**Background**

Surgeons, theatre nurses and inspectors stand at a table for hours and have no room for a stool. A hospital group wants a wearable passive leg exoskeleton: a pair of leg units, worn over the clothes, that the wearer can lean back on and walk in. The group will own the units, share them among its staff and pay for their repairs.

**Goals**

- Give rest in two postures, nearly standing and half-sitting, and allow free walking and squatting to a knee bend of 100 degrees.
- Change posture by hand, without tools. The wearer must always be able to straighten up.
- Carry a wearer of 90 kg. At rest each leg must hold 95 N m at the knee and 60 N m at the ankle.
- The whole weight landing on one leg must not bend or break the unit.
- Last 100,000 rests.

**Constraints**

- Wearers are 1.60 to 1.85 m tall. In shoes, their knees are 485 to 555 mm above the floor. Refitting to another wearer must need no workshop tools.
- They keep their own shoes, up to 90 mm wide at the heel, and stand with their feet up to 450 mm apart.
- Staff stand side by side, so the outside of the knee must stay clear.
- The pair may weigh 5.4 kg. Set short, a unit must fit upright in a locker 900 mm high.
- Use is indoors, on floors that are mopped wet, often under a gown. No power supply.
- Soft parts worn against the leg must change without tools, and the rest with hand tools.
- 200 pairs a year. This is a premium product, but repairs must stay affordable.
- The maker is a small sheet-metal and machining shop. It can pay for a few simple forming tools, but not for a mould for every plastic part, and it assembles by hand.

## Design

**What the wearer's weight does**

90 kg is 883 N. At rest part of it stays on the soles, but for strength I give each seat half, 440 N. Half-sitting, the middle of the seat lies about 195 mm behind the knee, and 440 N x 0.195 m gives 86 N m; I size for the 95 N m of the brief. The ankle must hold 60 N m. The hard case is a stumble, with all 883 N on one seat.

**One strut, on the inside of the leg**

An outer strut would be easier to reach, but it puts a hinge where the next person stands. Struts on both sides would halve the bending and add mass. I choose a single inner strut. It uses up room between the knees, so it has to be thin, and that decides much of what follows.

The strut runs from a plate under the shoe to a shell in front of the shin and a seat shell behind the thigh. The two units are not connected.

The seat must stay over the foot. With the ankle 21 degrees forward and the knee stopped at 32 or 40 degrees, the seat's middle lies about 20 or 55 mm behind the ankle. The sole plate therefore reaches 88 mm back and 42 mm forward. Of the 64 pairs of lengths, the longest thigh on the shortest shin is the worst: the knee stands 9 mm further back, and the load lies at 55 + 9 = 64 mm. With the half-sitting stop at 45 degrees it would lie at 75 + 9 = 84 mm, only 4 mm inside the plate's edge, and could tip the wearer backward.

**Stops instead of brakes**

A lockable gas spring could hold any angle. On a 40 mm lever it would need 95 / 0.04 = 2.4 kN, and it would stand out between the knees. A friction brake can creep. Two rest postures need only two solid stops, which limit bending and leave straightening free.

The knee is a lap of two hardened C45 plates. A block slides radially in the thigh bar's head, and its 8 mm tooth reaches 3 mm into the sector on the shin. At one depth it meets a step at 32 degrees, at the next a step at 40, and at the third it runs past both to 120. Half-sitting is the worst case: the contact lies about 25 mm from the axis, so 95 / 0.025 = 3.8 kN acts on about 12 mm2, or 320 MPa. Tooth and steps are undercut by 3 degrees, so load draws the tooth in.

The hinge turns on a 14 mm axle in a PTFE-lined bush. The same 3.8 kN on 14 x 9 mm is 30 MPa, and it acts while the joint stands still.

Two ball plungers hold the block in V notches 4.5 mm apart. With 10 N on each ball, the 20 degree flank between the two resting modes takes 2 x 10 x tan 20 = 7 N plus friction. The flank that leads on to the free mode slopes 55 degrees and takes 29 N, so a push meant for half-sitting ends there.

**An ankle that lets the feet spread**

With only a fore-and-aft swing, the plate would tip on its edge when the feet stand apart. A second hinge, 64 mm above the floor, rolls 12 degrees one way and 15 the other. With hips 170 mm apart and about 800 mm above that hinge, 12 degrees allows 170 + 2 x 800 x tan 12 = 510 mm between the feet.

The pitch axis lies 106 mm up. Its stop is a 6 mm pin, 17 mm from the axis and held in both ears of the fork: 60 / 0.017 = 3.5 kN, or 62 MPa in double shear.

**Lengths that a coin can set**

A clamp on a smooth bar could slip under a wearer, and separate bars for each height would fill a drawer. Each strut instead slides on a 22 x 6 mm bar with eight index holes, 12 mm apart. The knee can be set from 474 to 558 mm. A hardened 5.45 mm pin passes through shell, bar and a steel bush. The full 883 N gives 883 / (2 x 20.5 mm2) = 22 MPa where the pin is flattened.

A coin presses the pin in and turns it a quarter, and it draws out but stays captive. A magnetic cap covers it. A key in the cap enters the coin slot, so the cap seats only when the pin is locked.

At an index hole the bar keeps section moduli of 98 mm3 sideways and 476 mm3 fore and aft. I estimate 820 MPa there with the whole weight on the middle of one seat. Aluminium 7075 yields near 500 MPa and would need at least 1.6 times the section modulus, so the bars are C45 at 45 HRC. The channels round them are milled 7075, hard-anodised, with acetal liners.

**Foot and floor**

The sole plate is 3 mm stainless 420, cut by laser, bent and hardened. Its inner lug meets a milled 7075 upright. Two 6 mm dowels, 28 mm apart, take the ankle's moment and the weight: 60 / 0.028 + 440 / 2 = 2.4 kN on the worse one, or 84 MPa in shear. The screws only hold the lug on. Heel and instep straps swivel on posts, with 96 mm free between the post flanges. The ratchet buckle is bought.

**Making 200 pairs**

Moulding the white covers and caps would take 21 forms. They are sintered in PA12 instead, which allows deep hollows and bosses but asks for clearance round every moving part. The inner shin side is parted below the knee to fit the printer.

The shells need metal. Shin shells are 5 mm 6061, pressed soft and then aged, and seats are 4 mm 5052. Both suit simple press tools. Only the belt ring is injection-moulded, and only the thigh pads need foam moulds. Plain bushes, dowels, plungers, screws and inserts are bought. There are no cables or hoses.

**Assembly and repair**

Bushes and most pins are pressed in first. The foot is built up, then the ankle, the shin slide, the knee, the thigh slide, the covers and last the straps and belts. At the knee a shim, picked after measuring the stack, leaves 0.12 mm of end play.

Belts close on themselves with hook tape. So does the webbing link that ties the belt ring to the seat, on a lap of 30 mm like the belts' ends. Leg pads lie on hook-and-loop tape, so all of these change by hand. The sole plate and its upright are reamed together, as are the knee sector and its frame, and each shell and its lock bush. Their spares come as ready-fitted sets, which also take in the other pieces with pressed or glued pins or rivets. I accept that to keep play out of the loaded joints. The maker stocks six, all but the lower bar and the instep strap in a left and a right form: the foot up to the ankle fork, the lower bar, the shin with the knee sector, the thigh bar with the whole knee head, the seat with its carrier, and the instep strap with its buckle. The screws of ankle, knee, shells and strap posts free them. A new shin or knee head changes the stack at the knee, so the maker marks each with its measured height and sends shims along; the two marks tell which one to fit. Covers come with their inserts, and lock caps with their magnets.

**Check against the brief**

- Always free to straighten: met, the stops only limit bending. Two rests: met at 32 degrees, not shown at 40. The second lowers the seat by only about 25 mm, so whether it rests the wearer as half-sitting should is to be tested; if it doesn't, its step must move on and the sole plate grow to the rear.
- Squat to 100 degrees: to be tested. The hinge reaches 120, but at the four shortest thigh settings the seat brushes the calf belt from about 104, and the wearer's calf meets it earlier. If that stops the squat short, the seat's lower edge must be cut back.
- Posture change by hand: met by the sum above; the feel is to be tested.
- Wearer of 90 kg, with 95 N m and 60 N m: to be tested. The stops hold by hand sums, but the shin shell has little to spare. With 660 N on its pad I estimate 155 to 175 MPa, and up to 235 at the edge of a rigid clamp, against a yield of 240. The shell needs thicker sheet, sized for the next case.
- Whole weight on one leg: missed. On the middle of the seat I estimate 820 MPa in the thigh bar and 1,000 in the knee sector, against a yield of 1,000 to 1,200. At the seat's deepest point it is about 1,300 and 1,800, so both would bend for good. I reckoned these at a bend of 45 degrees; 40 changes them by less than a tenth. The shin shell is to be tested in this case, but if its load doubles too, 2 x 175 = 350 MPa bends it, and the edge of a rigid clamp sees up to 2 x 235 = 470. Bar and sector must be thicker, worked out for a landing on that deepest point with its jolt, which these estimates leave out; this costs mass and room between the knees. The seat shell still needs its own sum.
- 100,000 rests: to be tested. The index holes, the knee sector and the shin shell are the likely places for cracks. Half the weight gives bar and sector 410 and 500 MPa, and 650 and 900 at the deepest point, before notches, so a fatigue sum must size them first.
- Knee heights of 485 to 555 mm, set with a coin: met, 474 to 558. No pair of lengths brings the load on the seat's middle to the plate's rear edge: the worst, a long thigh on the shortest shin, leaves 88 - 64 = 24 mm. A wearer who slides to the back of the seat can use up all of that: 200 mm up its strut the load lies at about 123 x cos 19 + 325 x sin 19 - 368 x sin 21 = 90 mm. The plate must reach further back, or the seat end lower; balance there is then to be tested.
- Shoes 90 mm wide: met, 96. Feet 450 mm apart: met, about 510.
- Outside of the knee clear: met. The price is the hub between the knees; walking with it is to be tested.
- Mass 5.4 kg: missed. The links add up to about 3.06 kg a leg, or 6.1 kg the pair. The shin with its shell, at about 1 kg, would be the first place to save, but shell and sector must get stronger, which adds mass: would the group accept a heavier pair?
- Locker 900 mm high: met, about 805 set short.
- Belts, their link and leg pads without tools: met. A link sewn shut through the seat would need a workshop, so it closes with hook tape. The rest with hand tools: met with the six sets. Covers, straps and locks unscrew, but pressed or glued pins, rivets and the reamed pairs need a workshop. A fault in one of them therefore costs a whole set, which makes repairs dearer.
- No power supply: met, nothing is driven.
- Wet floors: to be tested. The plate is stainless and coated and the upright anodised, but the screws and dowels between them are plain or zinc-plated steel, and must become stainless. Grip on a wet floor is to be tested too.
- Under a gown: to be tested, for cloth caught in the knee and for finding the control by feel.
- Repair cost and forming tools: not costed. The six sets, and the tools for shells, belt ring and thigh pads, must be priced before release.

**Too weak for a stumble**

The thicker bar, sector and shin shell are not in the model that follows, nor is a cure for tipping at the back of the seat, and they hold up its release. So does the mass, unless the group accepts it.

design.py (build123d, millimetres) builds the pieces and their assembly, and ends with product, the parts list, where each made piece names the folder of its shop programs. Its other words: bodies: what moves as one, the first standing still; joins: how the copies of a body hold; joints: a tree, each at 0 in the pose drawn; stops: copies that meet at the end of a range; followers: pushed along until they touch; order: each copy with the way it comes from, and how far; show: about six seconds of the product at work; stands: false if it is held, hung or bolted down; mounted: what a wall, door or bench holds; carries: the load of its use; yearly: how many are made in a year; spec: the ratings, loads, sizes and flows of such a product; tolerances: datums, sizes and fits that matter, by piece. Part 1 of 3:

FILE: design.py
"""Pieces are drawn for the right leg: x runs from the strut toward the leg, y forward, z up the link."""
from cmath import phase, rect
from functools import cache
from math import acos, cos, degrees, exp, hypot, log1p, pi, radians, sin, sqrt, tan

from build123d import *


# ---------------------------------------------------------------- axes and links
ROLL_X, ROLL_Z = -6.5, 64  # fore-and-aft hinge of the ankle
ROLL_IN, ROLL_OUT = 12, 15
LEGS_APART = 10  # the roll at which one leg swings clear of the other
ANKLE_Z, ANKLE_SWING = 106, 21
SHIN = 392  # ankle to knee as drawn
KNEE_X = -16  # the thigh bar stands clear of the wearer's knee
SHIN_TIP, THIGH_TIP = -288, 126  # lower ends of the two struts, from the knee
KINK_Z, KINK = 38, 5  # the thigh bar leans away from the thigh
SETTINGS, SETTING_PITCH = 8, 12
TRAVEL = (SETTINGS - 1) * SETTING_PITCH
SHIN_SPARE = 5 * SETTING_PITCH  # the shin stands at its third setting: the knee can be set 474 to 558 high, for wearers of 1.60 to 1.85 m in shoes
OVERRUN = 0.5  # of a slide past its first and last setting
CAP_OFF = 24  # a length is set with the oval cap off; it stays on its axis
# Where the knee stops in each mode. With the ankle on its stop too, the seat's middle lies over the sole plate: about 20 and 55 behind the ankle, and 64 with the longest thigh on the shortest shin
STANDING, HALF_SITTING, FREE = 32, 40, 120
HARDNESS = 45  # HRC: bars, sectors, stop blocks and lock pins are quenched and tempered, and yield at about 1200 MPa (1000 in the core)
POSE = {  # mode: 0 standing, 1 half-sitting, 2 free
    "Left": dict(at=(0, 0), toe_out=3, roll=-1, ankle=12, knee=HALF_SITTING, mode=1),
    "Right": dict(at=(110, -34), toe_out=26, roll=-1.5, ankle=16, knee=13, mode=0),
}

# ---------------------------------------------------------------- fasteners
CLEARANCE = {3: 3.4, 4: 4.5, 5: 5.5}  # ISO 273, medium
THREAD_PITCH = {3: 0.5, 4: 0.7, 5: 0.8, 6: 1}
ANKLE_THREAD, KNEE_THREAD, POST_THREAD = 4, 5, 4
SUNK_HEAD = 2.24  # ISO 10642: head diameter over thread
INSERT_D, INSERT_L, BOSS_D, BOSS_HOLE = 4, 3, 6.8, 7.4  # M3 heat-set insert
PIN_D, PIN_SEAT, STOP_TRACK = 6, 5.98, 7  # hardened ISO 8734 pins; the covers keep them in
PIN_SLIP = 6.03  # roll and lug pins slip in with retaining compound, which seals their bores and leaves no hoop stress round them
RIVET_HOLE, LEAD_IN = 4.2, 0.3
WASHER_T = 0.5  # acetal washers and liners, picked by thickness for a free swing without side play
BUSH_FLANGE_T, BUSH_CHAMFER = 1, 1  # ISO 3547 wrapped bushes with a flange; their seats are chamfered for the radius under it
ROOM, SLIDING = 0.3, 0.5  # from a cover to what is fixed inside it, and to what moves

# ---------------------------------------------------------------- foot
SOLE_T, PLATE_T, PLATE_BEND_R = 1.5, 3, 4.5
PLATE_Y = (-88, 42)
PLATE_WINDOW = (48, -28, -10, 87)  # width, y of its two centres, x; it saves weight where the plate carries little
INNER_LUG_X, INNER_LUG_Y, INNER_LUG_TOP = 13.5, (-52, PLATE_Y[1]), 41
LUG_REAR, LUG_RIB_Z = -24, (20, 12)  # behind the upright the lug runs on as a low rib
OUTER_LUG_X, OUTER_LUG_Y, OUTER_LUG_TOP = 130, (-38, 18), 26
PLATE_HEEL = [(31, INNER_LUG_Y[0], 15), (51, PLATE_Y[0], 38), (122, PLATE_Y[0], 46), (122, OUTER_LUG_Y[0], 3)]  # x, y, radius: both lugs blend into the heel
PLATE_TOE = [(118, OUTER_LUG_Y[1], 12), (78, PLATE_Y[1], 40)]
LUG_Z = SOLE_T + PLATE_T + PLATE_BEND_R
PLATE_SCREWS, LUG_SCREW = [(12, 34), (-12, 34)], (12, 16)
LUG_PINS, LUG_PIN_L = [(14, 25), (-14, 25)], 12  # the pins carry the ankle's moment; the screws hold the lug on
STRAP_POST = (-12, 16)
POST_D, POST_FLANGE, POST_HOLE = 7.9, (14, 2), 8.2  # the straps swivel on posts that their screws clamp
POST_WASHER = (14, 8, 1.5)  # DIN 988: keeps the heel strap off the outer lug's bend
HINGE_L, KNUCKLE_L, KNUCKLE_R, KNUCKLE_PLAY = 42, 24, 6, 0.4
NOTCH_L, NOTCH_Z, UPRIGHT_T = KNUCKLE_L + 2 * BUSH_FLANGE_T + KNUCKLE_PLAY, 54.5, 8
UPRIGHT = [(5.5, 57, 9), (13.5, 45, 4), (13.5, 6), (5.5, 6), (5.5, 41, 9), (-12.5, 59, 3)]  # x, z, radius
FOOT_SIDE = [(-27, 2, 3), (46, 2, 3), (46, 22, 14), (23.5, 48, 30), (23.5, 80, 3), (-27, 80, 3)]
FOOT_BACK_X, FOOT_EDGE_R = 20.5, 1.8
FOOT_END = [(3.7, -5), (FOOT_BACK_X, -5), (FOOT_BACK_X, 45, 6), (9.5, 57, 6), (9.5, 90), (-14.4, 90), (-14.4, 58.3, 5), (3.7, 40.2, 8)]
GROUND_STOP = [(-48, 2, 3), (-24, 2, 3), (-22, 22, 14), (-9, 50, 3), (-25, 54, 3), (-28, 42, 14), (-48, 19, 10)]
GROUND_STOP_X = (-6, 9)
FOOT_SEAM_X, FOOT_SEAM_Z = 6.5, LUG_Z
FOOT_SCREWS = [(FOOT_BACK_X, INNER_LUG_X, (33, 17)), (9, FOOT_SEAM_X, (-32, 27))]  # x of the head, x of the insert, (y, z)
ARCH_Y, ARCH_Z = (-23, 37), 4  # the block's underside is arched between its ground stop and its toe
GROUND_T, GROUND_PAD, GROUND_PAD_AT, GROUND_STRIP, GROUND_STRIP_AT = 2, (10, 16), (1.5, -36), (7, 56), (9.4, sum(ARCH_Y) / 2)
STRAP_T, HEEL_X, HEEL_Y, HEEL_R, HEEL_RUN = 2, 74.5, -34, 53, 41  # heel and instep straps are solid plastic, like the ladder strap
HEEL_HALF = [(86, 37, 14), (88, 6, 4), (121, 6, 6), (121, 21, 8), (78, 62, 70), (40, 78, 70)]  # along the strap from the heel, z
HEEL_WINDOW_HALF = [(82, 49, 4), (38, 68, 60)]
INSTEP_LEAN, INSTEP_W, INSTEP_R, INSTEP_RISE, INSTEP_WRAP = 35, 22, 38, 80, 140
INSTEP_PAD = (84, 44, 6)
BUCKLE_L, BUCKLE_W, BUCKLE_BED, LADDER_W = 36, 24, 5, 16
BUCKLE_RIVETS, STRAP_TAIL = (0, 12), 4  # from the buckle's middle; the strap runs on past the buckle

# ---------------------------------------------------------------- ankle
FORK_T, FORK_R, FORK_SLOT, SLOT_Z, SHOULDER_Z, FORK_BOSS_Z = 14, 14, 7.2, 85, 70.3, 75
FORK_LEAD_IN = 1
ROLL_BUSH_D, ROLL_BUSH_L, ROLL_BUSH_FLANGE_D, ROLL_BORE = 8, 10, 12, 6.04  # two PTFE-lined bushes; their flanges take the end thrust
ANKLE_AXLE_D, ANKLE_BUSH_D, ANKLE_FLANGE_D, FLANGE_T = 10, 12, 14, 1.5  # for an ISO 3547 wrapped bush
ANKLE_DISC, ANKLE_WASHER_D = (15.5, 2.8), 26
ANKLE_STOP_R, EYE_R, HORN_R, HORN_ANGLE = 17, 15, 20, 52
ANKLE_CAP_R, ANKLE_CAP_X, ANKLE_BACK_X = 17.5, -11.5, 10
ANKLE_END = [(-14.4, 50), (ANKLE_BACK_X, 50), (ANKLE_BACK_X, 130), (-8.9, 130), (-8.9, 94, 20), (-14.4, 78, 10)]
ANKLE_SCREWS = [(-14, 80), (14, 80)]

# ---------------------------------------------------------------- length slides; z runs from the strut's lower tip
BAR_W, BAR_T, BAR_BEND_R = 22, 6, 14
STRUT_R = 22  # half the width of a covered strut
FRAME_W, CHANNEL_W, FRAME_START = 40, 22.14, 8  # hard anodised, the channel leaves the bar's ground edges 0.1 of play
MOUTH_X, FLOOR_X, BACK_X = -3.8, 3.5, 6.3
SHIN_T, SEAT_T, COVER_T = 5, 4, 2  # walls of the two shells, and of the covers over their tongues
SHIN_X, SEAT_X = MOUTH_X - SHIN_T, MOUTH_X - SEAT_T
SLIM_X, BULGE_X, COVER_EDGE_R = 8.6, 10, 3.5
TIP_X, TIP_TAPER = 6.5, 19  # the leg's side of a strut tapers toward its tip
RAIL_Y = 14.6
SIGHT_Z, LOCK_Z, KEEPER_Z, BAR_END_Z, EAR_Z = 18, 40, 55, 62, 68
SIGHT_D, INDEX_D, KEEPER_D, KEEPER_X, KEEPER_SLOT, EAR_R = 5, 5.6, 4, -2, 5, 3.2  # the keeper is an ISO 8752 pin
# The lock is a captive bayonet pin in double shear: a coin presses it in and gives it a quarter turn, and it then draws out of the bar
LOCK_D, LOCK_SEAT, LOCK_L, LOCK_POINT = 5.45, 5.5, 16.5, 0.8  # its length counts from the shell's face
LOCK_HEAD, COIN_SLOT = (13.5, 1.6), (2.4, 0.9)
LOCK_NECK_D, LOCK_FLAT, LOCK_NOTCH = 3.3, 1.75, 0.4  # the lock plate's edge rests in the notch, passes round the neck and runs along the flat
LOCK_PUSH, LOCK_TURN, LOCK_STROKE = 0.55, 90, 12.5
LOCK_SPRING, LOCK_COLLAR = (12, 5.6, 0.15), 0.35  # a curved washer, 1.3 high when free, sits on a collar under the head and keeps the notch on the plate
LOCK_PLATE, LOCK_PLATE_T, LOCK_PLATE_SCREWS = (15, 29, 60), 0.6, (28, 63)  # width and z of its two centres
LOCK_HEAD_Z = -(LOCK_PLATE_T + LOCK_PUSH + LOCK_COLLAR)
LOCK_BUSH_SEAT, LOCK_BUSH_BODY, LOCK_BUSH_FLANGE = 9, (9.05, BACK_X - FLOOR_X), (12.5, 1.8)  # its body is knurled
OVAL_W, OVAL_L, OVAL_T = 22, 60, 4.2
MAGNET, MAGNET_Z = (10, 2), 53.5
MARK_R, MARK_DEPTH, MARK_L = 1.5, 0.25, 15  # shallow and round-bottomed: a milder notch than the index holes
LOWER_TIP = SHIN + SHIN_SPARE + SHIN_TIP  # on the lower bar, at the longest setting
LOWER_MARKS, HANGING_HOLE_Z = [(0, 64), (0, 47)], 62  # two more arcs and a hole lie under the lower bar's scale
SHIN_RAIL = dict(face=SHIN_X, spare=SHIN_SPARE, top=190, channel=210, shell=(24, 84, 130, 180), cover=(52,), loop=160, tilt=0)
THIGH_RAIL = dict(face=SEAT_X, spare=0, top=211, channel=187, shell=(24, 84, 124, 163), cover=(52, 175), loop=199, tilt=14)
RAILS = {"shin": SHIN_RAIL, "thigh": THIGH_RAIL}
THIGH_COVER_L = THIGH_RAIL["top"] + 3
TANG_W, TANG_END, TANG_PINS, TANG_SCREWS = 21.8, 148, (154, 184), (163.5, 174.5)  # the pins carry the knee's moment; the screws hold the tang down

# ---------------------------------------------------------------- knee; angles run from the thigh bar toward the rear
HUB_R, HUB_HALF = 34, 12.5
HEAD_R, CHEEK_PIN_HOLE = 32, 6.1
FACE_STOCK, GROUND_REACH = 0.25, 33.5  # both heads and the cheek are ground on both faces after hardening, this far from the axis
HEAD_T, CHEEK_T, THRUST_T = BAR_T - 2 * FACE_STOCK, 3.5, 1
CHEEK_X = -HEAD_T / 2 - CHEEK_T
AXLE_X = KNEE_X + HEAD_T / 2 + THRUST_T + HEAD_T  # the face on which the axle's flange seats
SECTOR_X = AXLE_X + FACE_STOCK - BAR_T
JOGGLE_Z, JOGGLE = -69, 25
JOGGLE_X = FLOOR_X - BAR_T - SECTOR_X
KNEE_AXLE_D, KNEE_BUSH_D, KNEE_FLANGE_D, KNEE_DISC = 14, 16, 20, (22, 3.1)  # for an ISO 3547 wrapped bush, whose flange runs on the disc
KNEE_END_PLAY = 0.12  # the thrust faces close before the bush can bind, and so take the seat's sideways moment
KNEE_SHIM = (12, 6, 0.5)  # DIN 988, between axle and disc; picked from 0.1 to 0.8 in steps of 0.05 to give that play
KNEE_AXLE_L = 2 * HEAD_T + CHEEK_T + THRUST_T + BUSH_FLANGE_T + KNEE_END_PLAY - KNEE_SHIM[2]
PRESS, RUNNING = 0.04, 0.03  # on an axle's diameter
CONTROL_ANGLE, MODE_PITCH = 65, 4.5  # block and control are drawn in the standing mode, with radii from the knee's axis
MODE_OVERRUN = 0.3  # of the control past its first and last detent
MODE_STROKE = 2 * MODE_PITCH + MODE_OVERRUN
BLOCK_W, BLOCK_PLAY, BLOCK_X, GUIDE_FLOOR_R, GUIDE_CORNER_R = 18, 0.15, 2.55, 11, 1.6  # greased; its flanks reach past the bush
TOOTH_W, TOOTH_L, TOOTH_R, GATE_R = 8, 7, 0.3, 1.3
TOOTH_TIP = sqrt(HEAD_R**2 - (TOOTH_W / 2) ** 2)
GATE_INNER_R = HEAD_R - TOOTH_L - MODE_STROKE - ROOM
GATE_OUTER_R = [HUB_R + 2] + [hypot(TOOTH_TIP - mode * MODE_PITCH, TOOTH_W / 2) + ROOM for mode in (1, 2)]  # of each mode's track
GATE_END, GATE_END_R = 130, 3.5  # the gate is cut through the sector as far as this angle
TRACK_ARC, TRACK_DEPTH, TRACK_FLOOR_R = (GATE_END - 15, CONTROL_ANGLE + FREE + 8), 3.5, 0.5  # from there the free mode's track is a recess
TOOTH_X = HEAD_T / 2 + THRUST_T + TRACK_DEPTH - SLIDING
UNDERCUT = 3  # of tooth and steps: the wearer's weight draws the tooth in
PLUNGER, PLUNGER_SEAT, PLUNGER_X, PLUNGER_R, BALL_D = (5, 6), 5.05, -0.95, 26, 4  # two ball plungers, back to back
# Outer and inner flank of each mode's notch. 9 N shifts the control between the two modes that carry; the steep flank stops it there
NOTCH_SLOPES = [(28, 20), (20, 55), (22, 28)]
NOTCH_X, BALL_STROKE = 0.95, 1.05  # the notches are cut only as deep as the balls' track
BALL_Y = (BLOCK_W - BALL_D) / 2 + BALL_STROKE
CONTROL_PIN_D, CONTROL_PIN_R, CONTROL_PIN_X = 3, 28.5, (CHEEK_X - 3.2, CHEEK_X + 4.8)
CONTROL_R, CONTROL_X = (24.5, HUB_R), 0.5 - HUB_HALF  # sunk in the cap, where the other knee can't brush it
CONTROL_EARS, EARS_R, EARS_T = 24, (18, 29), 2.5
KNEE_STOP_R, KNEE_STOP_ANGLE = 24, -100
HUB_SCREW_R, CHEEK_SCREW_ANGLES = 23, (8, 112, 215)
CAP_SCREWS_AT = [(KNEE_STOP_R, -45), (19.4, 138)]  # radius, angle: they are driven from behind, before the head is hung on its axle
DOT_D, DOT_T = 14, 0.5
NECK_FACE_X, NECK_BACK_X = -19.6, KNEE_X + HUB_HALF
INNER_SEAM_Z = -104  # the inner cover is parted under the calf belt to fit the printer
NECK_SCREWS, NECK_HOLE = [(-11, -45), (11, -45)], 4

# ---------------------------------------------------------------- shells, pads and belts
SHIN_R, SHIN_WRAP, SHIN_LIP_Z, SHIN_LIP_R = 71, 160, -72, 74
SHIN_AXIS = (SHIN_X + SHIN_R, FRAME_W / 2)
SHIN_LOWER_SIDE = [(20, -228), (27, -209), (45, -192), (66, -178), (84, -163), (100, -158)]  # y, z
SHIN_UPPER_SIDE = [(20, -98), (28, -96), (37, -88), (42, -72)]
SHIN_LOWER_FRONT = [(4, -200), (16, -180), (38, -161), (64, -151), (100, -146), (140, -145)]  # x, z
SHIN_UPPER_FRONT = [(-8, -90), (-3, -80), (10, -60), (32, -46), (64, -42), (100, -44), (125, -52), (140, -66)]
SHIN_PAD_T, SHIN_PAD_ARC = 10, (22, 140)
SHIN_PAD = [(0, -172, 10), (40, -152, 60), (121, -142, 10), (121, -42, 14), (52, -38, 50), (0, -84, 10)]  # along the pad, z
SEAT_WIDE, SEAT_DEEP, SEAT_RISE = (98, 115), (75, 121), 200  # half axes of the seat's section at the tip and 200 above it
LIP_Z, CURL_Z, LIP_BLEND, LIP_PEAK, LIP_END = 192, 230, 10, 60, 104
SHELL_FLARE, PAD_FLARE = (0.9, 0), (0.55, 0.8)  # slopes of the lip, and of the sideways curl above it
SEAT_LOWER_SIDE = [(-20, 18), (-38, 24), (-57, 30), (-74, 37), (-92, 46), (-120, 54)]  # y, z
SEAT_UPPER_SIDE = [(-20, 192), (-28, 174), (-47, 167), (-67, 170), (-82, 182), (-94, 201), (-108, 222), (-130, 238), (-161, 248), (-200, 254)]
SEAT_LOWER_REAR = [(0, 22), (26, 41), (58, 56), (81, 68), (108, 84), (127, 97), (137, 108), (139, 120)]  # x, z
SEAT_UPPER_REAR = [(0, 248), (40, 248), (66, 246), (106, 242), (127, 236), (137, 226), (139, 214)]
SEAT_SLOT, SEAT_SLOT_AT = (98.5, 6), (127, 163.25)  # the link leans in it, and both ends lie close to the link's edges
SEAT_PAD_T = 14
SEAT_PAD = [(30, 62), (52, 54), (76, 62), (88, 95), (88, 160), (89, 214), (102, 236), (94, 260), (66, 280), (40, 270), (30, 240), (26, 170), (22, 105)]  # degrees round the seat, z
LOOP_T, LOOP_SLOT, LOOP_ROOM, LOOP_BAR, LOOP_REACH = 3, 12, 8, 7, 32.5  # the slot is twice as wide as a belt's sewn end is thick, and that room longer than its tab is wide
LOOP_HEEL, LOOP_LUG, LOOP_ROOT, LOOP_HOLES = 7, 26, 44, [(0, -6), (0, 6)]  # two screws or rivets hold each loop on bare metal
RING_T, RING_EDGE_R, RING_SLOT, RING_BAR = 4.5, 1.5, (102, 6), 5.5
RING_END = 9  # the ring's ends are deeper than its bars: the belt's pull bends them most
SHELL_LOOP_ANGLE = 148
BELT_T, CALF_BELT_W, THIGH_BELT_W = 2, 78, 90
CALF, THIGH = (80, -28, 60), (115, -51, 88)  # x, y and radius of the limb inside each belt
LOOP_EYE_R, RING_EYE_R = 4.7, (RING_T + BELT_T) / 2
LINK_AT, LINK_ANGLE, LINK_L, LINK_W = (132, -146.2), 21, 30, 98  # the webbing link; it laps over its whole length, as far as a belt's end does
TAB_T, TAB_L, TAB_RIM, TAB_LAP = 3, 92, 3, 45
BINDING_W, SEAM_W, SEAM_DEPTH = 5, 0.5, 0.3
HOOK_T, END_LAP, END_HOOK_L, TAB_HOOK_L = 1, 30, 25, 38  # hook tape on each end of a belt grips the belt's own pile
THIGH_BELT_L, OPEN_BELT_STUB, OPEN_BELT_HEADING = 560, 39, 51  # from the ring on
OPEN_BELT_FOLDS = [(66, 20, 168, 6), (170, -52, -31, 40), (395, 63, 14, 40)]


# ================================================================ modelling helpers
def outline(corners):
    """A polygon through corners (u, v) or (u, v, radius)."""
    with BuildSketch() as sketch:
        Polygon(*[corner[:2] for corner in corners], align=None)
        for u, v, *radius in corners:
            if radius:
                fillet(sketch.vertices().sort_by_distance((u, v))[0], radius[0])
    return sketch.sketch


def oblong(u0, u1, v0, v1, *radius):
    return outline([(u0, v0, *radius), (u1, v0, *radius), (u1, v1, *radius), (u0, v1, *radius)])


def discs(d, *centres):
    with BuildSketch() as sketch:
        with Locations(*(centres or [(0, 0)])):
            Circle(d / 2)
    return sketch.sketch


def slot(width, v0, v1, u=0):
    """An upright slot between the centres v0 and v1."""
    with BuildSketch() as sketch:
        with Locations((u, (v0 + v1) / 2)):
            SlotCenterToCenter(v1 - v0, width, rotation=90)
    return sketch.sketch


def across(sketch, x0, x1, mode=Mode.ADD):
    """Extrudes a side view (y, z) from x0 to x1."""
    return extrude(Plane.YZ.offset(x0) * sketch, amount=x1 - x0, dir=(1, 0, 0), mode=mode)


def along(sketch, y0, y1, mode=Mode.ADD):
    """Extrudes an end view (x, z) from y0 to y1."""
    return extrude(Plane.XZ.offset(-y0) * sketch, amount=y1 - y0, dir=(0, 1, 0), mode=mode)


def polar(r, angle):
    """(y, z) at an angle from straight up toward the rear."""
    return -r * sin(radians(angle)), r * cos(radians(angle))


def spots(x, points, way=1):
    """Places at (y, z) on the face at x, which looks along +x or -x."""
    return [Pos(x, *point) * Rot(0, 90 * way, 0) for point in points]


def rails(heights, tip=0):
    return [(way * RAIL_Y, tip + z) for z in heights for way in (-1, 1)]


def countersink(places, size, depth):
    with Locations(*places):
        CounterSinkHole(CLEARANCE[size] / 2, SUNK_HEAD * size / 2, depth, 90)


def seat_bore(places, d, depth, lead_in=LEAD_IN):
    """A bore with a lead-in."""
    with Locations(*places):
        CounterSinkHole(d / 2, d / 2 + lead_in, depth, 90)


def skin(side_view, end_view, edge_radius):
    """The outer body of a pair of covers, from its two views, with rounded edges."""
    with BuildPart() as body:
        across(side_view, -40, 40)
        along(end_view, -60, 60, Mode.INTERSECT)
        flanks = [face for face in body.faces() if abs(face.normal_at().X) < 1e-4]
        fillet(ShapeList({edge for face in flanks for edge in face.edges()}).filter_by(Axis.X, reverse=True), edge_radius)
    return body.part


def trimmed(solid, fences, inside):
    """What lies round the point inside once the fences have cut the solid."""
    for fence in fences:
        solid = min(solid.split(fence, Keep.ALL), key=lambda part: part.distance_to(inside))
    return solid


def other_hand(piece):
    return mirror(piece, Plane.YZ)


# ---------------------------------------------------------------- straps
# A route is a strap's middle line: (start, heading, steps), with points as complex numbers and steps as (length, curvature).
def turn(angle, radius):
    return abs(radians(angle)) * radius, (1 if angle > 0 else -1) / radius


def length_of(route):
    return sum(length for length, _ in route[2])


def walk(route, distance, left=0):
    """The point and heading at a distance along a route, and so far to its left."""
    point, heading, steps = route
    for length, curvature in steps:
        step = min(max(distance, 0), length)
        swing = rect(1, step * curvature)
        point += heading * ((swing - 1) / (1j * curvature) if curvature else step)
        heading, distance = heading * swing, distance - step
    return point + heading * (distance + 1j * left), heading


def stretch(route, first, last, left=0):
    """A part of a route, shifted to its left."""
    steps, begin = [], 0
    for length, curvature in route[2]:
        share = min(last, begin + length) - max(first, begin)
        if share > 1e-6:
            steps.append((share * (1 - curvature * left), curvature / (1 - curvature * left)))
        begin += length
    return *walk(route, first, left), steps


def backward(route):
    point, heading = walk(route, length_of(route))
    return point, -heading, [(length, -curvature) for length, curvature in reversed(route[2])]


def run_on(route, more):
    *steps, (length, curvature) = route[2]
    return *route[:2], [*steps, (length + more, curvature)]


def round_limb(first_eye, limb, last_eye):
    """From one eye anticlockwise round the limb to the other; each is (x, y, radius), an eye's radius negative."""
    runs = []
    for a, b in ((first_eye, limb), (limb, last_eye)):
        span, step = complex(*b[:2]) - complex(*a[:2]), b[2] - a[2]
        run = sqrt(abs(span) ** 2 - step**2)
        runs.append((run, span / complex(run, step)))
    (run_in, heading), (run_out, leaving) = runs
    return complex(*first_eye[:2]) - 1j * heading * first_eye[2], heading, [(run_in, 0), turn(degrees(phase(leaving / heading)) % 360, limb[2]), (run_out, 0)]


def fold_back(route, radius, lap, way):
    """Leads the end round a bar (way 1: to the left) and back, to lie on itself for the length of the lap."""
    slant, bend_r, layer = 35, 4, BELT_T + HOOK_T
    ramp = (2 * radius - layer - (radius + bend_r) * (1 - cos(radians(slant)))) / sin(radians(slant))
    lands = (radius + bend_r) * sin(radians(slant)) + ramp * cos(radians(slant))
    eye = [turn((180 + slant) * way, radius), (ramp, 0), turn(-slant * way, bend_r)]
    return *route[:2], route[2] + eye + stretch(backward(route), lands, lands + lap, -way * layer)[2]


def on_route(route, distance, left=0, z=0):
    point = walk(route, distance, left)[0]
    return Vector(point.real, point.imag, z)


def band_section(route, thickness):
    with BuildSketch() as section:
        with BuildLine():
            begin = 0
            for length, curvature in route[2]:
                for left in (-thickness / 2, thickness / 2):
                    a, middle, b = (on_route(route, begin + length * share, left) for share in (0, 0.5, 1))
                    ThreePointArc(a, middle, b) if curvature else Line(a, b)
                begin += length
            for end in (0, begin):
                Line(on_route(route, end, -thickness / 2), on_route(route, end, thickness / 2))
        make_face()
    return section.sketch


def wrapped(route, thickness, pattern, left=0):
    """A flat pattern (along the route, z) laid on the route, or so far to its left."""
    box, face = pattern.bounding_box(), pattern.face()
    with BuildPart() as blank:
        middle = run_on(backward(run_on(stretch(route, 0, length_of(route), left), 2)), 2)
        extrude(Pos(0, 0, box.min.Y - 2) * band_section(middle, thickness), amount=box.size.Y + 4)

    def wall(edge):
        count = max(8, int(edge.length / 3))
        points = [edge @ (i / count) for i in range(count + 1)]
        sides = [Edge.make_spline([on_route(route, p.X, left + side, p.Y) for p in points], parameters=list(range(count + 1))) for side in (-thickness, thickness)]
        return Face.make_surface_from_curves(*sides)

    rim = face.outer_wire().edges().sort_by(Axis.Y)[-1] @ 0.5
    return trimmed(blank.solid(), [Shell([wall(edge) for edge in wire.edges()]) for wire in face.wires()], on_route(route, rim.X, left, rim.Y - SEAM_W / 2))


# ================================================================ foot
def sole_outline():
    """The flat between the two bends."""
    inner, outer = INNER_LUG_X + PLATE_T + PLATE_BEND_R, OUTER_LUG_X - PLATE_BEND_R
    return outline([(inner, INNER_LUG_Y[0]), *PLATE_HEEL, *[(outer, y) for y in OUTER_LUG_Y], *PLATE_TOE, (inner, INNER_LUG_Y[1])]) - slot(*PLATE_WINDOW)


def inner_lug_outline(room=0):
    """It runs forward to the plate's edge and back beside the heel: there the moment of the ankle's stop meets the floor and the shoe."""
    end, rear, front, top = INNER_LUG_Y[0] - room, LUG_REAR - room, INNER_LUG_Y[1] + room, INNER_LUG_TOP + room
    rib = [(rear, LUG_RIB_Z[0] + room, 8), (end, LUG_RIB_Z[1] + room, 3)]
    return outline([(end, LUG_Z), (front, LUG_Z), (front, 21 + room, 10), (HINGE_L / 2 + room, top, 4), (rear, top, 4), *rib])


INNER_LUG_HOLES = [*[(CLEARANCE[5], point) for point in PLATE_SCREWS], *[(CLEARANCE[POST_THREAD], point) for point in (STRAP_POST, LUG_SCREW)], (CLEARANCE[3], FOOT_SCREWS[0][2])]


def outer_lug_outline():
    y0, y1 = OUTER_LUG_Y
    return outline([(y0, LUG_Z), (y1, LUG_Z), (y1, 14, 4), (-2, OUTER_LUG_TOP, 10), (y0 + 8, OUTER_LUG_TOP, 6), (y0, 14, 4)])


@cache
def make_right_sole_plate():
    inner_x, outer_x = INNER_LUG_X + PLATE_T / 2, OUTER_LUG_X + PLATE_T / 2
    bend_r = PLATE_BEND_R + PLATE_T / 2
    with BuildPart() as plate:
        extrude(Pos(0, 0, SOLE_T) * sole_outline(), amount=PLATE_T)
        along(band_section((complex(inner_x, LUG_Z), -1j, [turn(90, bend_r)]), PLATE_T), *INNER_LUG_Y)
        along(band_section((complex(outer_x, LUG_Z), -1j, [turn(-90, bend_r)]), PLATE_T), *OUTER_LUG_Y)
        across(inner_lug_outline(), INNER_LUG_X, INNER_LUG_X + PLATE_T)
        across(outer_lug_outline(), OUTER_LUG_X, OUTER_LUG_X + PLATE_T)
        for d, point in INNER_LUG_HOLES:
            across(discs(d, point), INNER_LUG_X, INNER_LUG_X + PLATE_T, Mode.SUBTRACT)
        seat_bore(spots(INNER_LUG_X, LUG_PINS, -1), PIN_SLIP, PLATE_T)
        across(discs(CLEARANCE[POST_THREAD], STRAP_POST), OUTER_LUG_X, OUTER_LUG_X + PLATE_T, Mode.SUBTRACT)
    return plate.part


def make_left_sole_plate():
    return other_hand(make_right_sole_plate())


def make_sole_pad():
    with BuildPart() as pad:
        extrude(sole_outline(), amount=SOLE_T / 2, both=True)
    return pad.part


def floor_rubber(width, length, thickness):
    with BuildPart() as pad:
        with BuildSketch():
            RectangleRounded(width, length, 2)
        extrude(amount=thickness)
    return pad.part


def make_ground_pad():
    return floor_rubber(*GROUND_PAD, GROUND_T)


def make_ground_strip():
    return floor_rubber(*GROUND_STRIP, ARCH_Z)


def knuckle_notch():
    """The gap between the upright's knuckles, with a lead-in at its mouth."""
    half, top = NOTCH_L / 2, ROLL_Z + KNUCKLE_R
    right = [(half, NOTCH_Z, 3.2), (half, top - 0.6), (half + 2, top + 1.4), (half + 2, top + 16)]
    return outline(right + [(-y, *rest) for y, *rest in reversed(right)])


def upright_outline():
    """Its top is a roof: at each end of the roll the fork's shoulders land flat on one of its slopes."""

    def slope(roll, reach):
        s, c, lift = sin(radians(roll)), cos(radians(roll)), SHOULDER_Z - ROLL_Z
        return [(ROLL_X + (lift - KNUCKLE_R * c) / s, ROLL_Z + KNUCKLE_R), (ROLL_X + reach, ROLL_Z + (lift - reach * s) / c)]

    return outline(slope(-ROLL_IN, -KNUCKLE_R)[::-1] + slope(ROLL_OUT, 2 * KNUCKLE_R) + UPRIGHT)


def make_foot_upright():
    with BuildPart() as upright:
        along(upright_outline(), -HINGE_L / 2, HINGE_L / 2)
        across(knuckle_notch(), -20, 20, Mode.SUBTRACT)
        seat_bore([Pos(ROLL_X, HINGE_L / 2, ROLL_Z) * Rot(-90, 0, 0)], PIN_SLIP, HINGE_L)
        seat_bore(spots(INNER_LUG_X - UPRIGHT_T, LUG_PINS, -1), PIN_SLIP, UPRIGHT_T)
        across(discs(5, *PLATE_SCREWS), 0, INNER_LUG_X, Mode.SUBTRACT)
        across(discs(POST_THREAD, STRAP_POST, LUG_SCREW), 0, INNER_LUG_X, Mode.SUBTRACT)
    return upright.part


@cache
def foot_housing():
    """The white foot block with its rear ground stop; the upright stands on the floor of its hollow."""
    half = HINGE_L / 2 + ROOM
    with BuildPart() as housing:
        add(skin(outline(FOOT_SIDE), outline(FOOT_END), FOOT_EDGE_R))
        add(skin(outline(GROUND_STOP), oblong(*GROUND_STOP_X, -5, 90), FOOT_EDGE_R))
        along(outline([(-20, 67.2), (-8.5, 69.7), (-6, 69.7), (24, 60.5), (24, 95), (-20, 95)]), -60, 60, Mode.SUBTRACT)  # the wedges in which the ankle rolls
        along(outline([(-12.9, 75), (-12.9, 58.9), (5.3, 40.8, 9), (5.3, 6), (16, 6), (16, 45), (6.5, 58), (6.5, 75)]), -half, half, Mode.SUBTRACT)
        along(oblong(INNER_LUG_X - ROOM, 24, 0, LUG_Z), -60, 60, Mode.SUBTRACT)  # the sole plate leaves here
        across(oblong(-NOTCH_L / 2, NOTCH_L / 2, ROLL_Z, 75, 1), -20, -10, Mode.SUBTRACT)  # the knuckle shows here
        across(oblong(*ARCH_Y, -ARCH_Z, ARCH_Z, 1.5), -20, 20, Mode.SUBTRACT)
    return housing.part


@cache
def make_right_foot_outer_cover():
    with BuildPart() as inner_half:
        along(oblong(FOOT_SEAM_X, 30, FOOT_SEAM_Z, 80), -60, 60)
        across(inner_lug_outline() & oblong(-60, LUG_REAR - 1, 0, 60), FOOT_SEAM_X, INNER_LUG_X - ROOM, Mode.SUBTRACT)  # the outer cover reaches up to the lug's rib
    with BuildPart() as cover:
        add(foot_housing())
        add(inner_half.part, mode=Mode.SUBTRACT)
        across(discs(8, FOOT_SCREWS[0][2]), FOOT_SEAM_X, FOOT_SCREWS[0][1])
        for _, x, point in FOOT_SCREWS:
            across(discs(INSERT_D, point), x - (6 if x > FOOT_SEAM_X else 10.5), x, Mode.SUBTRACT)
    return cover.part


def make_left_foot_outer_cover():
    return other_hand(make_right_foot_outer_cover())


@cache
def make_right_foot_inner_cover():
    with BuildPart() as cover:
        add(foot_housing())
        along(oblong(FOOT_SEAM_X, 30, FOOT_SEAM_Z, 80), -60, 60, Mode.INTERSECT)
        across(inner_lug_outline(SLIDING), FOOT_SEAM_X, INNER_LUG_X + PLATE_T, Mode.SUBTRACT)
        across(discs(10.5, *PLATE_SCREWS, *LUG_PINS, LUG_SCREW), 15, 19.5, Mode.SUBTRACT)  # room for the screw heads and pins
        across(discs(POST_D + 2 * SLIDING, STRAP_POST), 15, 25, Mode.SUBTRACT)
        countersink([spots(x, [point])[0] for x, _, point in FOOT_SCREWS], 3, 10)
    return cover.part


def make_left_foot_inner_cover():
    return other_hand(make_right_foot_inner_cover())


HEEL_ROUTE = complex(-HEEL_R, HEEL_RUN), -1j, [(HEEL_RUN, 0), turn(180, HEEL_R), (HEEL_RUN, 0)]
INSTEP_HALF = HEEL_R - STRAP_T
INSTEP_ROUTE = complex(-INSTEP_HALF, -INSTEP_W / 2), 1j, [(INSTEP_RISE + INSTEP_W / 2, 0), turn(-INSTEP_WRAP, INSTEP_R), (BUCKLE_L + STRAP_TAIL, 0)]
BUCKLE_AT = length_of(INSTEP_ROUTE) - STRAP_TAIL - BUCKLE_L / 2
INSTEP_PAD_ROUTE = stretch(INSTEP_ROUTE, BUCKLE_AT - 100, BUCKLE_AT - 6, -(STRAP_T + INSTEP_PAD[2]) / 2)
BUCKLE_PLANE = Plane(on_route(INSTEP_ROUTE, BUCKLE_AT, STRAP_T / 2)).rotated((0, 0, 90 - INSTEP_WRAP))


def heel_pattern():
    middle = length_of(HEEL_ROUTE) / 2
    post = HEEL_Y + HEEL_RUN - STRAP_POST[0]

    def whole(half):
        return outline([(middle + s, *rest) for s, *rest in half] + [(middle - s, *rest) for s, *rest in reversed(half)])

    with BuildSketch() as pattern:
        add(whole(HEEL_HALF))
        add(whole(HEEL_WINDOW_HALF), mode=Mode.SUBTRACT)
        add(discs(POST_HOLE, (post, STRAP_POST[1]), (2 * middle - post, STRAP_POST[1])), mode=Mode.SUBTRACT)
    return pattern.sketch


def make_heel_strap():
    with BuildPart() as strap:
        add(wrapped(HEEL_ROUTE, STRAP_T, heel_pattern()))
    return strap.part


def instep_pattern():
    half, length = INSTEP_W / 2, length_of(INSTEP_ROUTE)
    with BuildSketch() as pattern:
        add(outline([(0, -half, half - 0.5), (length, -half, 3), (length, half, 3), (0, half, half - 0.5)]))
        add(discs(POST_HOLE, (half, 0)), mode=Mode.SUBTRACT)
        add(discs(RIVET_HOLE, *[(BUCKLE_AT + s, 0) for s in BUCKLE_RIVETS]), mode=Mode.SUBTRACT)
    return pattern.sketch


def make_instep_strap():
    with BuildPart() as strap:
        add(wrapped(INSTEP_ROUTE, STRAP_T, instep_pattern()))
    return strap.part


def instep_pad_pattern():
    length, width, _ = INSTEP_PAD
    return oblong(0, length, -width / 2, width / 2, 18)


def make_instep_pad():
    with BuildPart() as pad:
        add(wrapped(INSTEP_PAD_ROUTE, INSTEP_PAD[2], instep_pad_pattern()))
    return pad.part


def make_ratchet_buckle():
    """Bought with its ladder strap: base, side walls, lever and release."""
    half = BUCKLE_L / 2
    with BuildPart() as buckle:
        extrude(outline([(-half, 0), (half, 0), (half, 12, 4), (4, 16, 6), (-half + 4, 14, 5)]), amount=BUCKLE_W / 2, both=True)
        extrude(oblong(-half, half, BUCKLE_BED, 20), amount=LADDER_W / 2 + 0.5, both=True, mode=Mode.SUBTRACT)
        extrude(outline([(-6, 8.5, 2), (-5, 16, 3), (-16, 18, 8), (-27, 15, 1), (-27, 12.5, 1), (-15, 13, 3)]), amount=LADDER_W / 2 + 1, both=True)
        extrude(outline([(7, 8.5, 1), (15, 8.5, 1), (21, 14, 1), (19, 16, 1), (7, 14, 2)]), amount=LADDER_W / 2 + 1, both=True)
        extrude(discs(4.5, (-8, 10.5), (1.5, 11.5), (11, 10.5)), amount=BUCKLE_W / 2 + 0.8, both=True)
        for s in BUCKLE_RIVETS:
            along(discs(RIVET_HOLE, (s, 0)), 0, BUCKLE_BED, Mode.SUBTRACT)
            along(discs(9, (s, 0)), 2, BUCKLE_BED, Mode.SUBTRACT)
    return buckle.part


def make_ladder_strap():
    swing, bend_r, tooth_pitch = 180 - INSTEP_WRAP, 20, 4
    through, heading = walk(INSTEP_ROUTE, BUCKLE_AT, STRAP_T + BUCKLE_BED)
    reach = (INSTEP_HALF - through.real) / heading.real
    lead = bend_r * tan(radians(swing / 2))
    rise = (through + heading * reach).imag - lead
    route = complex(INSTEP_HALF, 0), 1j, [(rise, 0), turn(swing, bend_r), (reach - lead + BUCKLE_L * 0.8, 0)]
    with BuildPart() as ladder:
        extrude(band_section(route, STRAP_T), amount=LADDER_W / 2, both=True)
        across(discs(INSTEP_W), INSTEP_HALF - STRAP_T / 2, INSTEP_HALF + STRAP_T / 2)
        with BuildSketch():
            for s in range(28, int(length_of(route)) - tooth_pitch, tooth_pitch):
                Polygon(on_route(route, s, -0.5), on_route(route, s, -1.9), on_route(route, s + 3.5, -0.5), align=None)
        extrude(amount=LADDER_W / 2 - 2, both=True)
        across(discs(POST_HOLE), 0, 60, Mode.SUBTRACT)
    return ladder.part


def flanged_bush(flange, body, bore):
    """flange and body are (diameter, length), and meet at z = 0."""
    with BuildPart() as bush:
        extrude(discs(flange[0]), amount=-flange[1])
        extrude(discs(body[0]), amount=body[1])
        ends = bush.edges().filter_by(GeomType.CIRCLE).sort_by(Axis.Z)
        chamfer([ends[0], ends[-1]], LEAD_IN)
        Hole(bore / 2)
    return bush.part


INNER_POST_X, OUTER_POST_X = FOOT_BACK_X + 2 * STRAP_T, OUTER_LUG_X - POST_WASHER[2] - 2 * STRAP_T
INNER_POST, OUTER_POST = (POST_D, INNER_POST_X - INNER_LUG_X - PLATE_T), (POST_D, OUTER_LUG_X - OUTER_POST_X)


def make_inner_strap_post():
    with BuildPart() as post:
        add(flanged_bush(POST_FLANGE, INNER_POST, CLEARANCE[POST_THREAD]))
        countersink([Pos(0, 0, -POST_FLANGE[1]) * Rot(180, 0, 0)], POST_THREAD, 4)
    return post.part


def make_outer_strap_post():
    return flanged_bush(POST_FLANGE, OUTER_POST, POST_THREAD)


# ================================================================ ankle
def fork_outline(room=0):
    half = HINGE_L / 2 + room
    with BuildSketch() as sketch:
        add(oblong(-half, half, SHOULDER_Z - room, SLOT_Z - 1))
        with BuildLine():
            y, z = polar(FORK_R + room, -71)
            Polyline((y, ANKLE_Z + z), (half, SLOT_Z - 1), (-half, SLOT_Z - 1), (-y, ANKLE_Z + z))
            ThreePointArc((-y, ANKLE_Z + z), (0, ANKLE_Z + FORK_R + room), (y, ANKLE_Z + z))
        make_face()
    return sketch.sketch


def fork_slot():
    """End view of the gap between the ears, with a lead-in at its mouth."""
    half, mouth = FORK_SLOT / 2, ANKLE_Z + FORK_R - FORK_LEAD_IN
    right = [(half, SLOT_Z), (half, mouth), (half + 2 * FORK_LEAD_IN, mouth + 2 * FORK_LEAD_IN)]
    return outline(right + [(-x, z) for x, z in reversed(right)])


def make_ankle_fork():
    with BuildPart() as fork:
        across(oblong(-KNUCKLE_L / 2, KNUCKLE_L / 2, ROLL_Z - 2 * KNUCKLE_R, FORK_BOSS_Z), ROLL_X - KNUCKLE_R, ROLL_X + KNUCKLE_R)
        along(slot(2 * KNUCKLE_R, ROLL_Z, SLOT_Z, ROLL_X), -HINGE_L, HINGE_L, Mode.INTERSECT)
        across(fork_outline(), -FORK_T / 2, FORK_T / 2)
        across(oblong(-HINGE_L / 2, HINGE_L / 2, SHOULDER_Z, FORK_BOSS_Z), ROLL_X - KNUCKLE_R, 0)
        along(fork_slot(), -HINGE_L, HINGE_L, Mode.SUBTRACT)
        seat_bore([Pos(ROLL_X, end * KNUCKLE_L / 2, ROLL_Z) * Rot(-90 * end, 0, 0) for end in (-1, 1)], ROLL_BUSH_D, KNUCKLE_L / 2, BUSH_CHAMFER)
        seat_bore(spots(FORK_T / 2, [(0, ANKLE_Z)]), ANKLE_AXLE_D, FORK_T)
        seat_bore(spots(FORK_T / 2, [(0, ANKLE_Z - ANKLE_STOP_R)]), PIN_SEAT, FORK_T)
        across(discs(CLEARANCE[3], *ANKLE_SCREWS), -FORK_T, FORK_T, Mode.SUBTRACT)
    return fork.part


@cache
def ankle_housing():
    with BuildSketch() as side_view:
        with BuildLine():
            crown = CenterArc((0, ANKLE_Z), ANKLE_CAP_R - 0.5, 20, 128)
            Spline(crown @ 1, (-27, 76), tangents=(crown % 1, (0, -1)))
            FilletPolyline((-27, 76), (-27, 60), (23.5, 60), (23.5, 79), radius=3)
            Spline((23.5, 79), crown @ 0, tangents=((0, 1), crown % 0))
        make_face()
    gap = FORK_SLOT / 2 + 0.2
    with BuildPart() as housing:
        add(skin(side_view.sketch, outline(ANKLE_END), 2))
        across(discs(2 * ANKLE_CAP_R, (0, ANKLE_Z)), ANKLE_CAP_X, -gap)
        fillet(housing.faces().filter_by(Axis.X).filter_by_position(Axis.X, ANKLE_CAP_X - 0.1, ANKLE_CAP_X + 0.1).edges(), 0.6)
        along(oblong(-20, 20, 50, SHOULDER_Z + 0.2), -60, 60, Mode.SUBTRACT)
        along(oblong(-gap, gap, ANKLE_Z - 15, 130, 1), -60, 60, Mode.SUBTRACT)
        across(discs(2 * HORN_R + 1.2, (0, ANKLE_Z)), -gap, gap, Mode.SUBTRACT)
        across(fork_outline(ROOM), -FORK_T / 2, FORK_T / 2, Mode.SUBTRACT)
    return housing.part

@cache
def make_right_ankle_outer_cover():
    with BuildPart() as cover:
        add(ankle_housing())
        split(bisect_by=Plane.YZ.offset(-0.1), keep=Keep.BOTTOM)
        across(oblong(-HINGE_L / 2 - ROOM, HINGE_L / 2 + ROOM, 60, FORK_BOSS_Z + ROOM), ROLL_X - KNUCKLE_R - ROOM, 0, Mode.SUBTRACT)
        across(discs(ANKLE_DISC[0] + 1, (0, ANKLE_Z)), -FORK_T / 2 - ANKLE_DISC[1] - ROOM, 0, Mode.SUBTRACT)
        across(discs(INSERT_D, *ANKLE_SCREWS), -FORK_T / 2 - 4.8, 0, Mode.SUBTRACT)
    return cover.part


def make_left_ankle_outer_cover():
    return other_hand(make_right_ankle_outer_cover())


@cache
def make_right_ankle_inner_cover():
    with BuildPart() as cover:
        add(ankle_housing())
        split(bisect_by=Plane.YZ.offset(0.1), keep=Keep.TOP)
        across(discs(ANKLE_FLANGE_D + 1, (0, ANKLE_Z)), 0, FORK_T / 2 + FLANGE_T + ROOM, Mode.SUBTRACT)
        countersink(spots(ANKLE_BACK_X, ANKLE_SCREWS), 3, 5)
    return cover.part


def make_left_ankle_inner_cover():
    return other_hand(make_right_ankle_inner_cover())


def axle(flange_d, lands, thread):
    """A flanged axle, tapped through; lands are (diameter, length) from the flange on."""
    with BuildPart() as piece:
        extrude(discs(flange_d), amount=-FLANGE_T)
        for d, length in lands:
            extrude(discs(d), amount=length)
        ends = piece.edges().filter_by(GeomType.CIRCLE).sort_by(Axis.Z)
        chamfer([ends[0], ends[-1]], LEAD_IN)
        Hole(thread / 2)
    return piece.part


def end_disc(d, thickness, screw):
    with BuildPart() as disc:
        extrude(discs(d), amount=thickness)
        chamfer(disc.edges().sort_by(Axis.Z)[-1], LEAD_IN)
        countersink([Pos(0, 0, thickness)], screw, thickness)
    return disc.part


def ring(outer, bore, height):
    with BuildPart() as piece:
        extrude(discs(outer), amount=height)
        Hole(bore / 2)
    return piece.part


def wrapped_bush(outer, bore, length, flange_d):
    """ISO 3547, with a flange under z = 0 that counts in its length."""
    with BuildPart() as bush:
        extrude(discs(flange_d), amount=-BUSH_FLANGE_T)
        extrude(discs(outer), amount=length - BUSH_FLANGE_T)
        chamfer(bush.edges().sort_by(Axis.Z)[-1], LEAD_IN)
        Hole(bore / 2)
    return bush.part


ANKLE_LANDS = [(ANKLE_AXLE_D - RUNNING, FORK_T)]
KNEE_LANDS = [(KNEE_AXLE_D + PRESS, HEAD_T), (KNEE_AXLE_D - RUNNING, KNEE_AXLE_L)]


def make_ankle_axle():
    return axle(ANKLE_FLANGE_D, ANKLE_LANDS, ANKLE_THREAD)


def make_ankle_disc():
    return end_disc(*ANKLE_DISC, ANKLE_THREAD)


def make_ankle_washer():
    """It grips the end of the bush, which stands out of the bar, and so goes into the fork with it."""
    return ring(ANKLE_WASHER_D, ANKLE_BUSH_D - 0.08, WASHER_T)


# ================================================================ length slides
def index_holes(tip):
    return [(0, tip + LOCK_Z - k * SETTING_PITCH) for k in range(SETTINGS)]


def mark_centres(tip):
    """Each mark is an arc that shows just under the strut's tip at one setting."""
    return [(0, tip + STRUT_R - 2 - k * SETTING_PITCH) for k in range(SETTINGS - 1)]


def bar_outline(start, tip, stock=0):
    half = BAR_W / 2 + stock
    return outline([(-half, start), (half, start), (half, tip + BAR_END_Z, 3), (-half, tip + BAR_END_Z, 3)])


def sliding_bar(start, tip, more_marks=()):
    """The part of a bar that runs in a strut whose tip, at the longest setting, lies at z = tip."""
    spread = degrees(MARK_L / STRUT_R)
    with BuildPart() as bar:
        across(bar_outline(start, tip), -BAR_T / 2, BAR_T / 2)
        seat_bore(spots(-BAR_T / 2, index_holes(tip), -1), INDEX_D, BAR_T)
        across(discs(KEEPER_D, (0, tip + KEEPER_Z)), -BAR_T, BAR_T, Mode.SUBTRACT)
        for centre in [*mark_centres(tip), *more_marks]:
            pivot = Pos(MARK_DEPTH - MARK_R - BAR_T / 2, *centre)
            groove = pivot * Rot(-spread / 2, 0, 0) * (Plane.XZ * Pos(0, -STRUT_R) * Rot(0, 0, 180) * discs(2 * MARK_R))
            revolve(groove, Axis(pivot.position, (1, 0, 0)), spread, mode=Mode.SUBTRACT)
    return bar.part


def stop_track(radius, first, swing):
    """The arc in which a stop pin swings; its round ends cradle the pin."""
    short = degrees((STOP_TRACK - PIN_D) / 2 / radius)
    with BuildSketch() as track:
        with BuildLine(mode=Mode.PRIVATE):
            arc = CenterArc((0, 0), radius, first + short, swing - 2 * short)
        SlotArc(arc, STOP_TRACK)
    return track.sketch


def ankle_notch():
    """The stop pin's track, open to the rim of the lower bar's eye."""
    with BuildSketch() as notch:
        add(stop_track(ANKLE_STOP_R, 270 - ANKLE_SWING, 2 * ANKLE_SWING))
        flank = [Vector(PIN_D / 2 - 0.6, -r).rotate(Axis.Z, ANKLE_SWING) for r in (ANKLE_STOP_R, 30)]
        add(outline([(p.X, p.Y) for p in flank] + [(-p.X, p.Y) for p in reversed(flank)]))
    return notch.sketch


def make_lower_bar():
    flank = HORN_ANGLE + degrees(acos(EYE_R / HORN_R))
    with BuildSketch() as eye:
        with BuildLine():
            ThreePointArc(polar(HORN_R, 180 - HORN_ANGLE), (0, -HORN_R), polar(HORN_R, 180 + HORN_ANGLE))
            ThreePointArc(polar(EYE_R, 180 - flank), (0, EYE_R), polar(EYE_R, 180 + flank))
            for way in (-1, 1):
                Line(polar(HORN_R, 180 + way * HORN_ANGLE), polar(EYE_R, 180 + way * flank))
        make_face()
        add(oblong(-BAR_W / 2, BAR_W / 2, 0, HORN_R))
        fillet(eye.vertices().filter_by_position(Axis.Y, 5, EYE_R), 8)
        add(ankle_notch(), mode=Mode.SUBTRACT)
    with BuildPart() as bar:
        across(eye.sketch, -BAR_T / 2, BAR_T / 2)
        add(sliding_bar(HORN_R, LOWER_TIP, LOWER_MARKS))
        seat_bore(spots(-BAR_T / 2, [(0, HANGING_HOLE_Z)], -1), INDEX_D, BAR_T)
        seat_bore(spots(-BAR_T / 2, [(0, 0)], -1), ANKLE_BUSH_D, BAR_T)
    return bar.part


def tongue_outline(top, room=0):
    """Side view of a frame, and of the shell's tongue that closes it."""
    half = FRAME_W / 2 + room
    with BuildSketch() as sketch:
        add(discs(2 * half, (0, STRUT_R)))
        add(oblong(-half, half, STRUT_R, top + room))
        add(oblong(-half, half, 0, FRAME_START - room), mode=Mode.SUBTRACT)
    return sketch.sketch


def keeper_slot(width):
    reach = OVERRUN - (KEEPER_SLOT - KEEPER_D) / 2
    return slot(width, KEEPER_Z - reach, KEEPER_Z + TRAVEL + reach)


def bar_way(rail):
    return oblong(-CHANNEL_W / 2, CHANNEL_W / 2, -16, rail["channel"], 6.5)


def channel_outline(rail):
    with BuildSketch() as channel:
        add(bar_way(rail))
        add(discs(2 * EAR_R, (-CHANNEL_W / 2, EAR_Z), (CHANNEL_W / 2, EAR_Z)))
    return channel.sketch


def frame_threads(rail):
    """For the shell, and for a belt loop on either rail."""
    tilt = radians(rail["tilt"])
    return rails(rail["shell"]) + [(way * (RAIL_Y - z * sin(tilt)), rail["loop"] + z * cos(tilt)) for _, z in LOOP_HOLES for way in (-1, 1)]


def frame_outline(top):
    with BuildSketch() as sketch:
        add(tongue_outline(top))
        fillet(sketch.vertices().group_by(Axis.Y)[-1], 4)
    return sketch.sketch


def channel_frame(rail, tang=False):
    with BuildPart() as frame:
        across(frame_outline(rail["top"]), MOUTH_X, BACK_X)
        across(channel_outline(rail), MOUTH_X, FLOOR_X, Mode.SUBTRACT)
        across(keeper_slot(KEEPER_SLOT), FLOOR_X, BACK_X, Mode.SUBTRACT)
        seat_bore(spots(BACK_X, [(0, LOCK_Z)]), LOCK_BUSH_SEAT, BACK_X - FLOOR_X)
        across(discs(4, *frame_threads(rail)), MOUTH_X, BACK_X, Mode.SUBTRACT)
        across(discs(CLEARANCE[3], *rails(rail["cover"])), MOUTH_X, BACK_X, Mode.SUBTRACT)
        if tang:
            countersink(spots(BACK_X, [(0, z) for z in TANG_SCREWS]), 4, 4)
            seat_bore(spots(BACK_X, [(0, z) for z in TANG_PINS]), PIN_SEAT, BACK_X - FLOOR_X)
    return frame.part


def make_shin_frame():
    return channel_frame(SHIN_RAIL, tang=True)


def make_thigh_carrier():
    return channel_frame(THIGH_RAIL)


def make_slide_liner():
    half = CHANNEL_W / 2 - 0.2
    with BuildPart() as liner:
        with BuildSketch(Plane.YZ):
            add(oblong(-half, half, FRAME_START, TANG_END - 1, 1))
            add(discs(2 * EAR_R - 0.2, (-half, EAR_Z), (half, EAR_Z)))
            add(keeper_slot(KEEPER_SLOT + 1), mode=Mode.SUBTRACT)
            add(discs(SIGHT_D + 2, (0, SIGHT_Z), (0, LOCK_Z)), mode=Mode.SUBTRACT)
        extrude(amount=WASHER_T)
    return liner.part


def make_lock_pin():
    """z = 0 is the shell's face. The notch looks toward -x and the long flat toward +y; the flat's end keeps the pin captive."""
    top = LOCK_HEAD_Z - LOCK_HEAD[1]
    with BuildPart() as pin:
        extrude(Pos(0, 0, top) * discs(LOCK_HEAD[0]), amount=LOCK_HEAD[1])
        extrude(Pos(0, 0, LOCK_HEAD_Z) * discs(LOCK_D), amount=LOCK_COLLAR)
        extrude(discs(LOCK_NECK_D), amount=LOCK_HEAD_Z)
        extrude(Pos(0, 0, -LOCK_NOTCH) * discs(LOCK_D), amount=LOCK_NOTCH + LOCK_L)
        chamfer(pin.edges().sort_by(Axis.Z)[0], LEAD_IN)
        chamfer(pin.edges().sort_by(Axis.Z)[-1], LOCK_POINT)
        across(oblong(LOCK_FLAT, LOCK_D, -LOCK_NOTCH, LOCK_STROKE), -LOCK_D, LOCK_D, Mode.SUBTRACT)
        along(oblong(-LOCK_D, -LOCK_FLAT, -LOCK_NOTCH, 0), -LOCK_D, LOCK_D, Mode.SUBTRACT)
        across(oblong(-COIN_SLOT[0] / 2, COIN_SLOT[0] / 2, top, top + COIN_SLOT[1]), -10, 10, Mode.SUBTRACT)
    return pin.part


def lock_plate_outline(room=0):
    width, *centres = LOCK_PLATE
    return slot(width + 2 * room, *centres)


def make_lock_plate():
    """The pin goes through its window off centre; screwed on, the window's upper edge lies in the pin's notch."""
    half, edge = LOCK_D / 2 + ROOM, LOCK_Z + LOCK_FLAT + 0.1
    with BuildPart() as plate:
        with BuildSketch(Plane.YZ):
            add(lock_plate_outline())
            add(outline([(-half, edge, 0.5), (-half, edge - 2 * half, 2.5), (half, edge - 2 * half, 2.5), (half, edge, 0.5)]), mode=Mode.SUBTRACT)
            add(discs(CLEARANCE[3], *[(0, z) for z in LOCK_PLATE_SCREWS]), mode=Mode.SUBTRACT)
        extrude(amount=-LOCK_PLATE_T)
    return plate.part


def make_lock_spring():
    """A curved washer as it is fitted, with its rim on z = 0 and its crown against the pin's head."""
    outer, bore, thickness = LOCK_SPRING
    bow = LOCK_PUSH + LOCK_COLLAR - thickness
    r = (outer**2 / 4 + bow**2) / (2 * bow)
    with BuildPart() as washer:
        add(ring(outer, bore, 2 * bow))
        across(Pos(0, bow - r) * (discs(2 * (r + thickness)) - discs(2 * r)), -outer, outer, Mode.INTERSECT)
    return washer.part


def make_lock_bush():
    with BuildPart() as bush:
        add(flanged_bush(LOCK_BUSH_FLANGE, LOCK_BUSH_BODY, LOCK_SEAT))
        seat_bore([Pos(0, 0, LOCK_BUSH_BODY[1])], LOCK_SEAT, LOCK_BUSH_BODY[1])
    return bush.part


def oval_outline(room=0):
    return slot(OVAL_W + 2 * room, LOCK_Z - (OVAL_L - OVAL_W) / 2, LOCK_Z + (OVAL_L - OVAL_W) / 2)
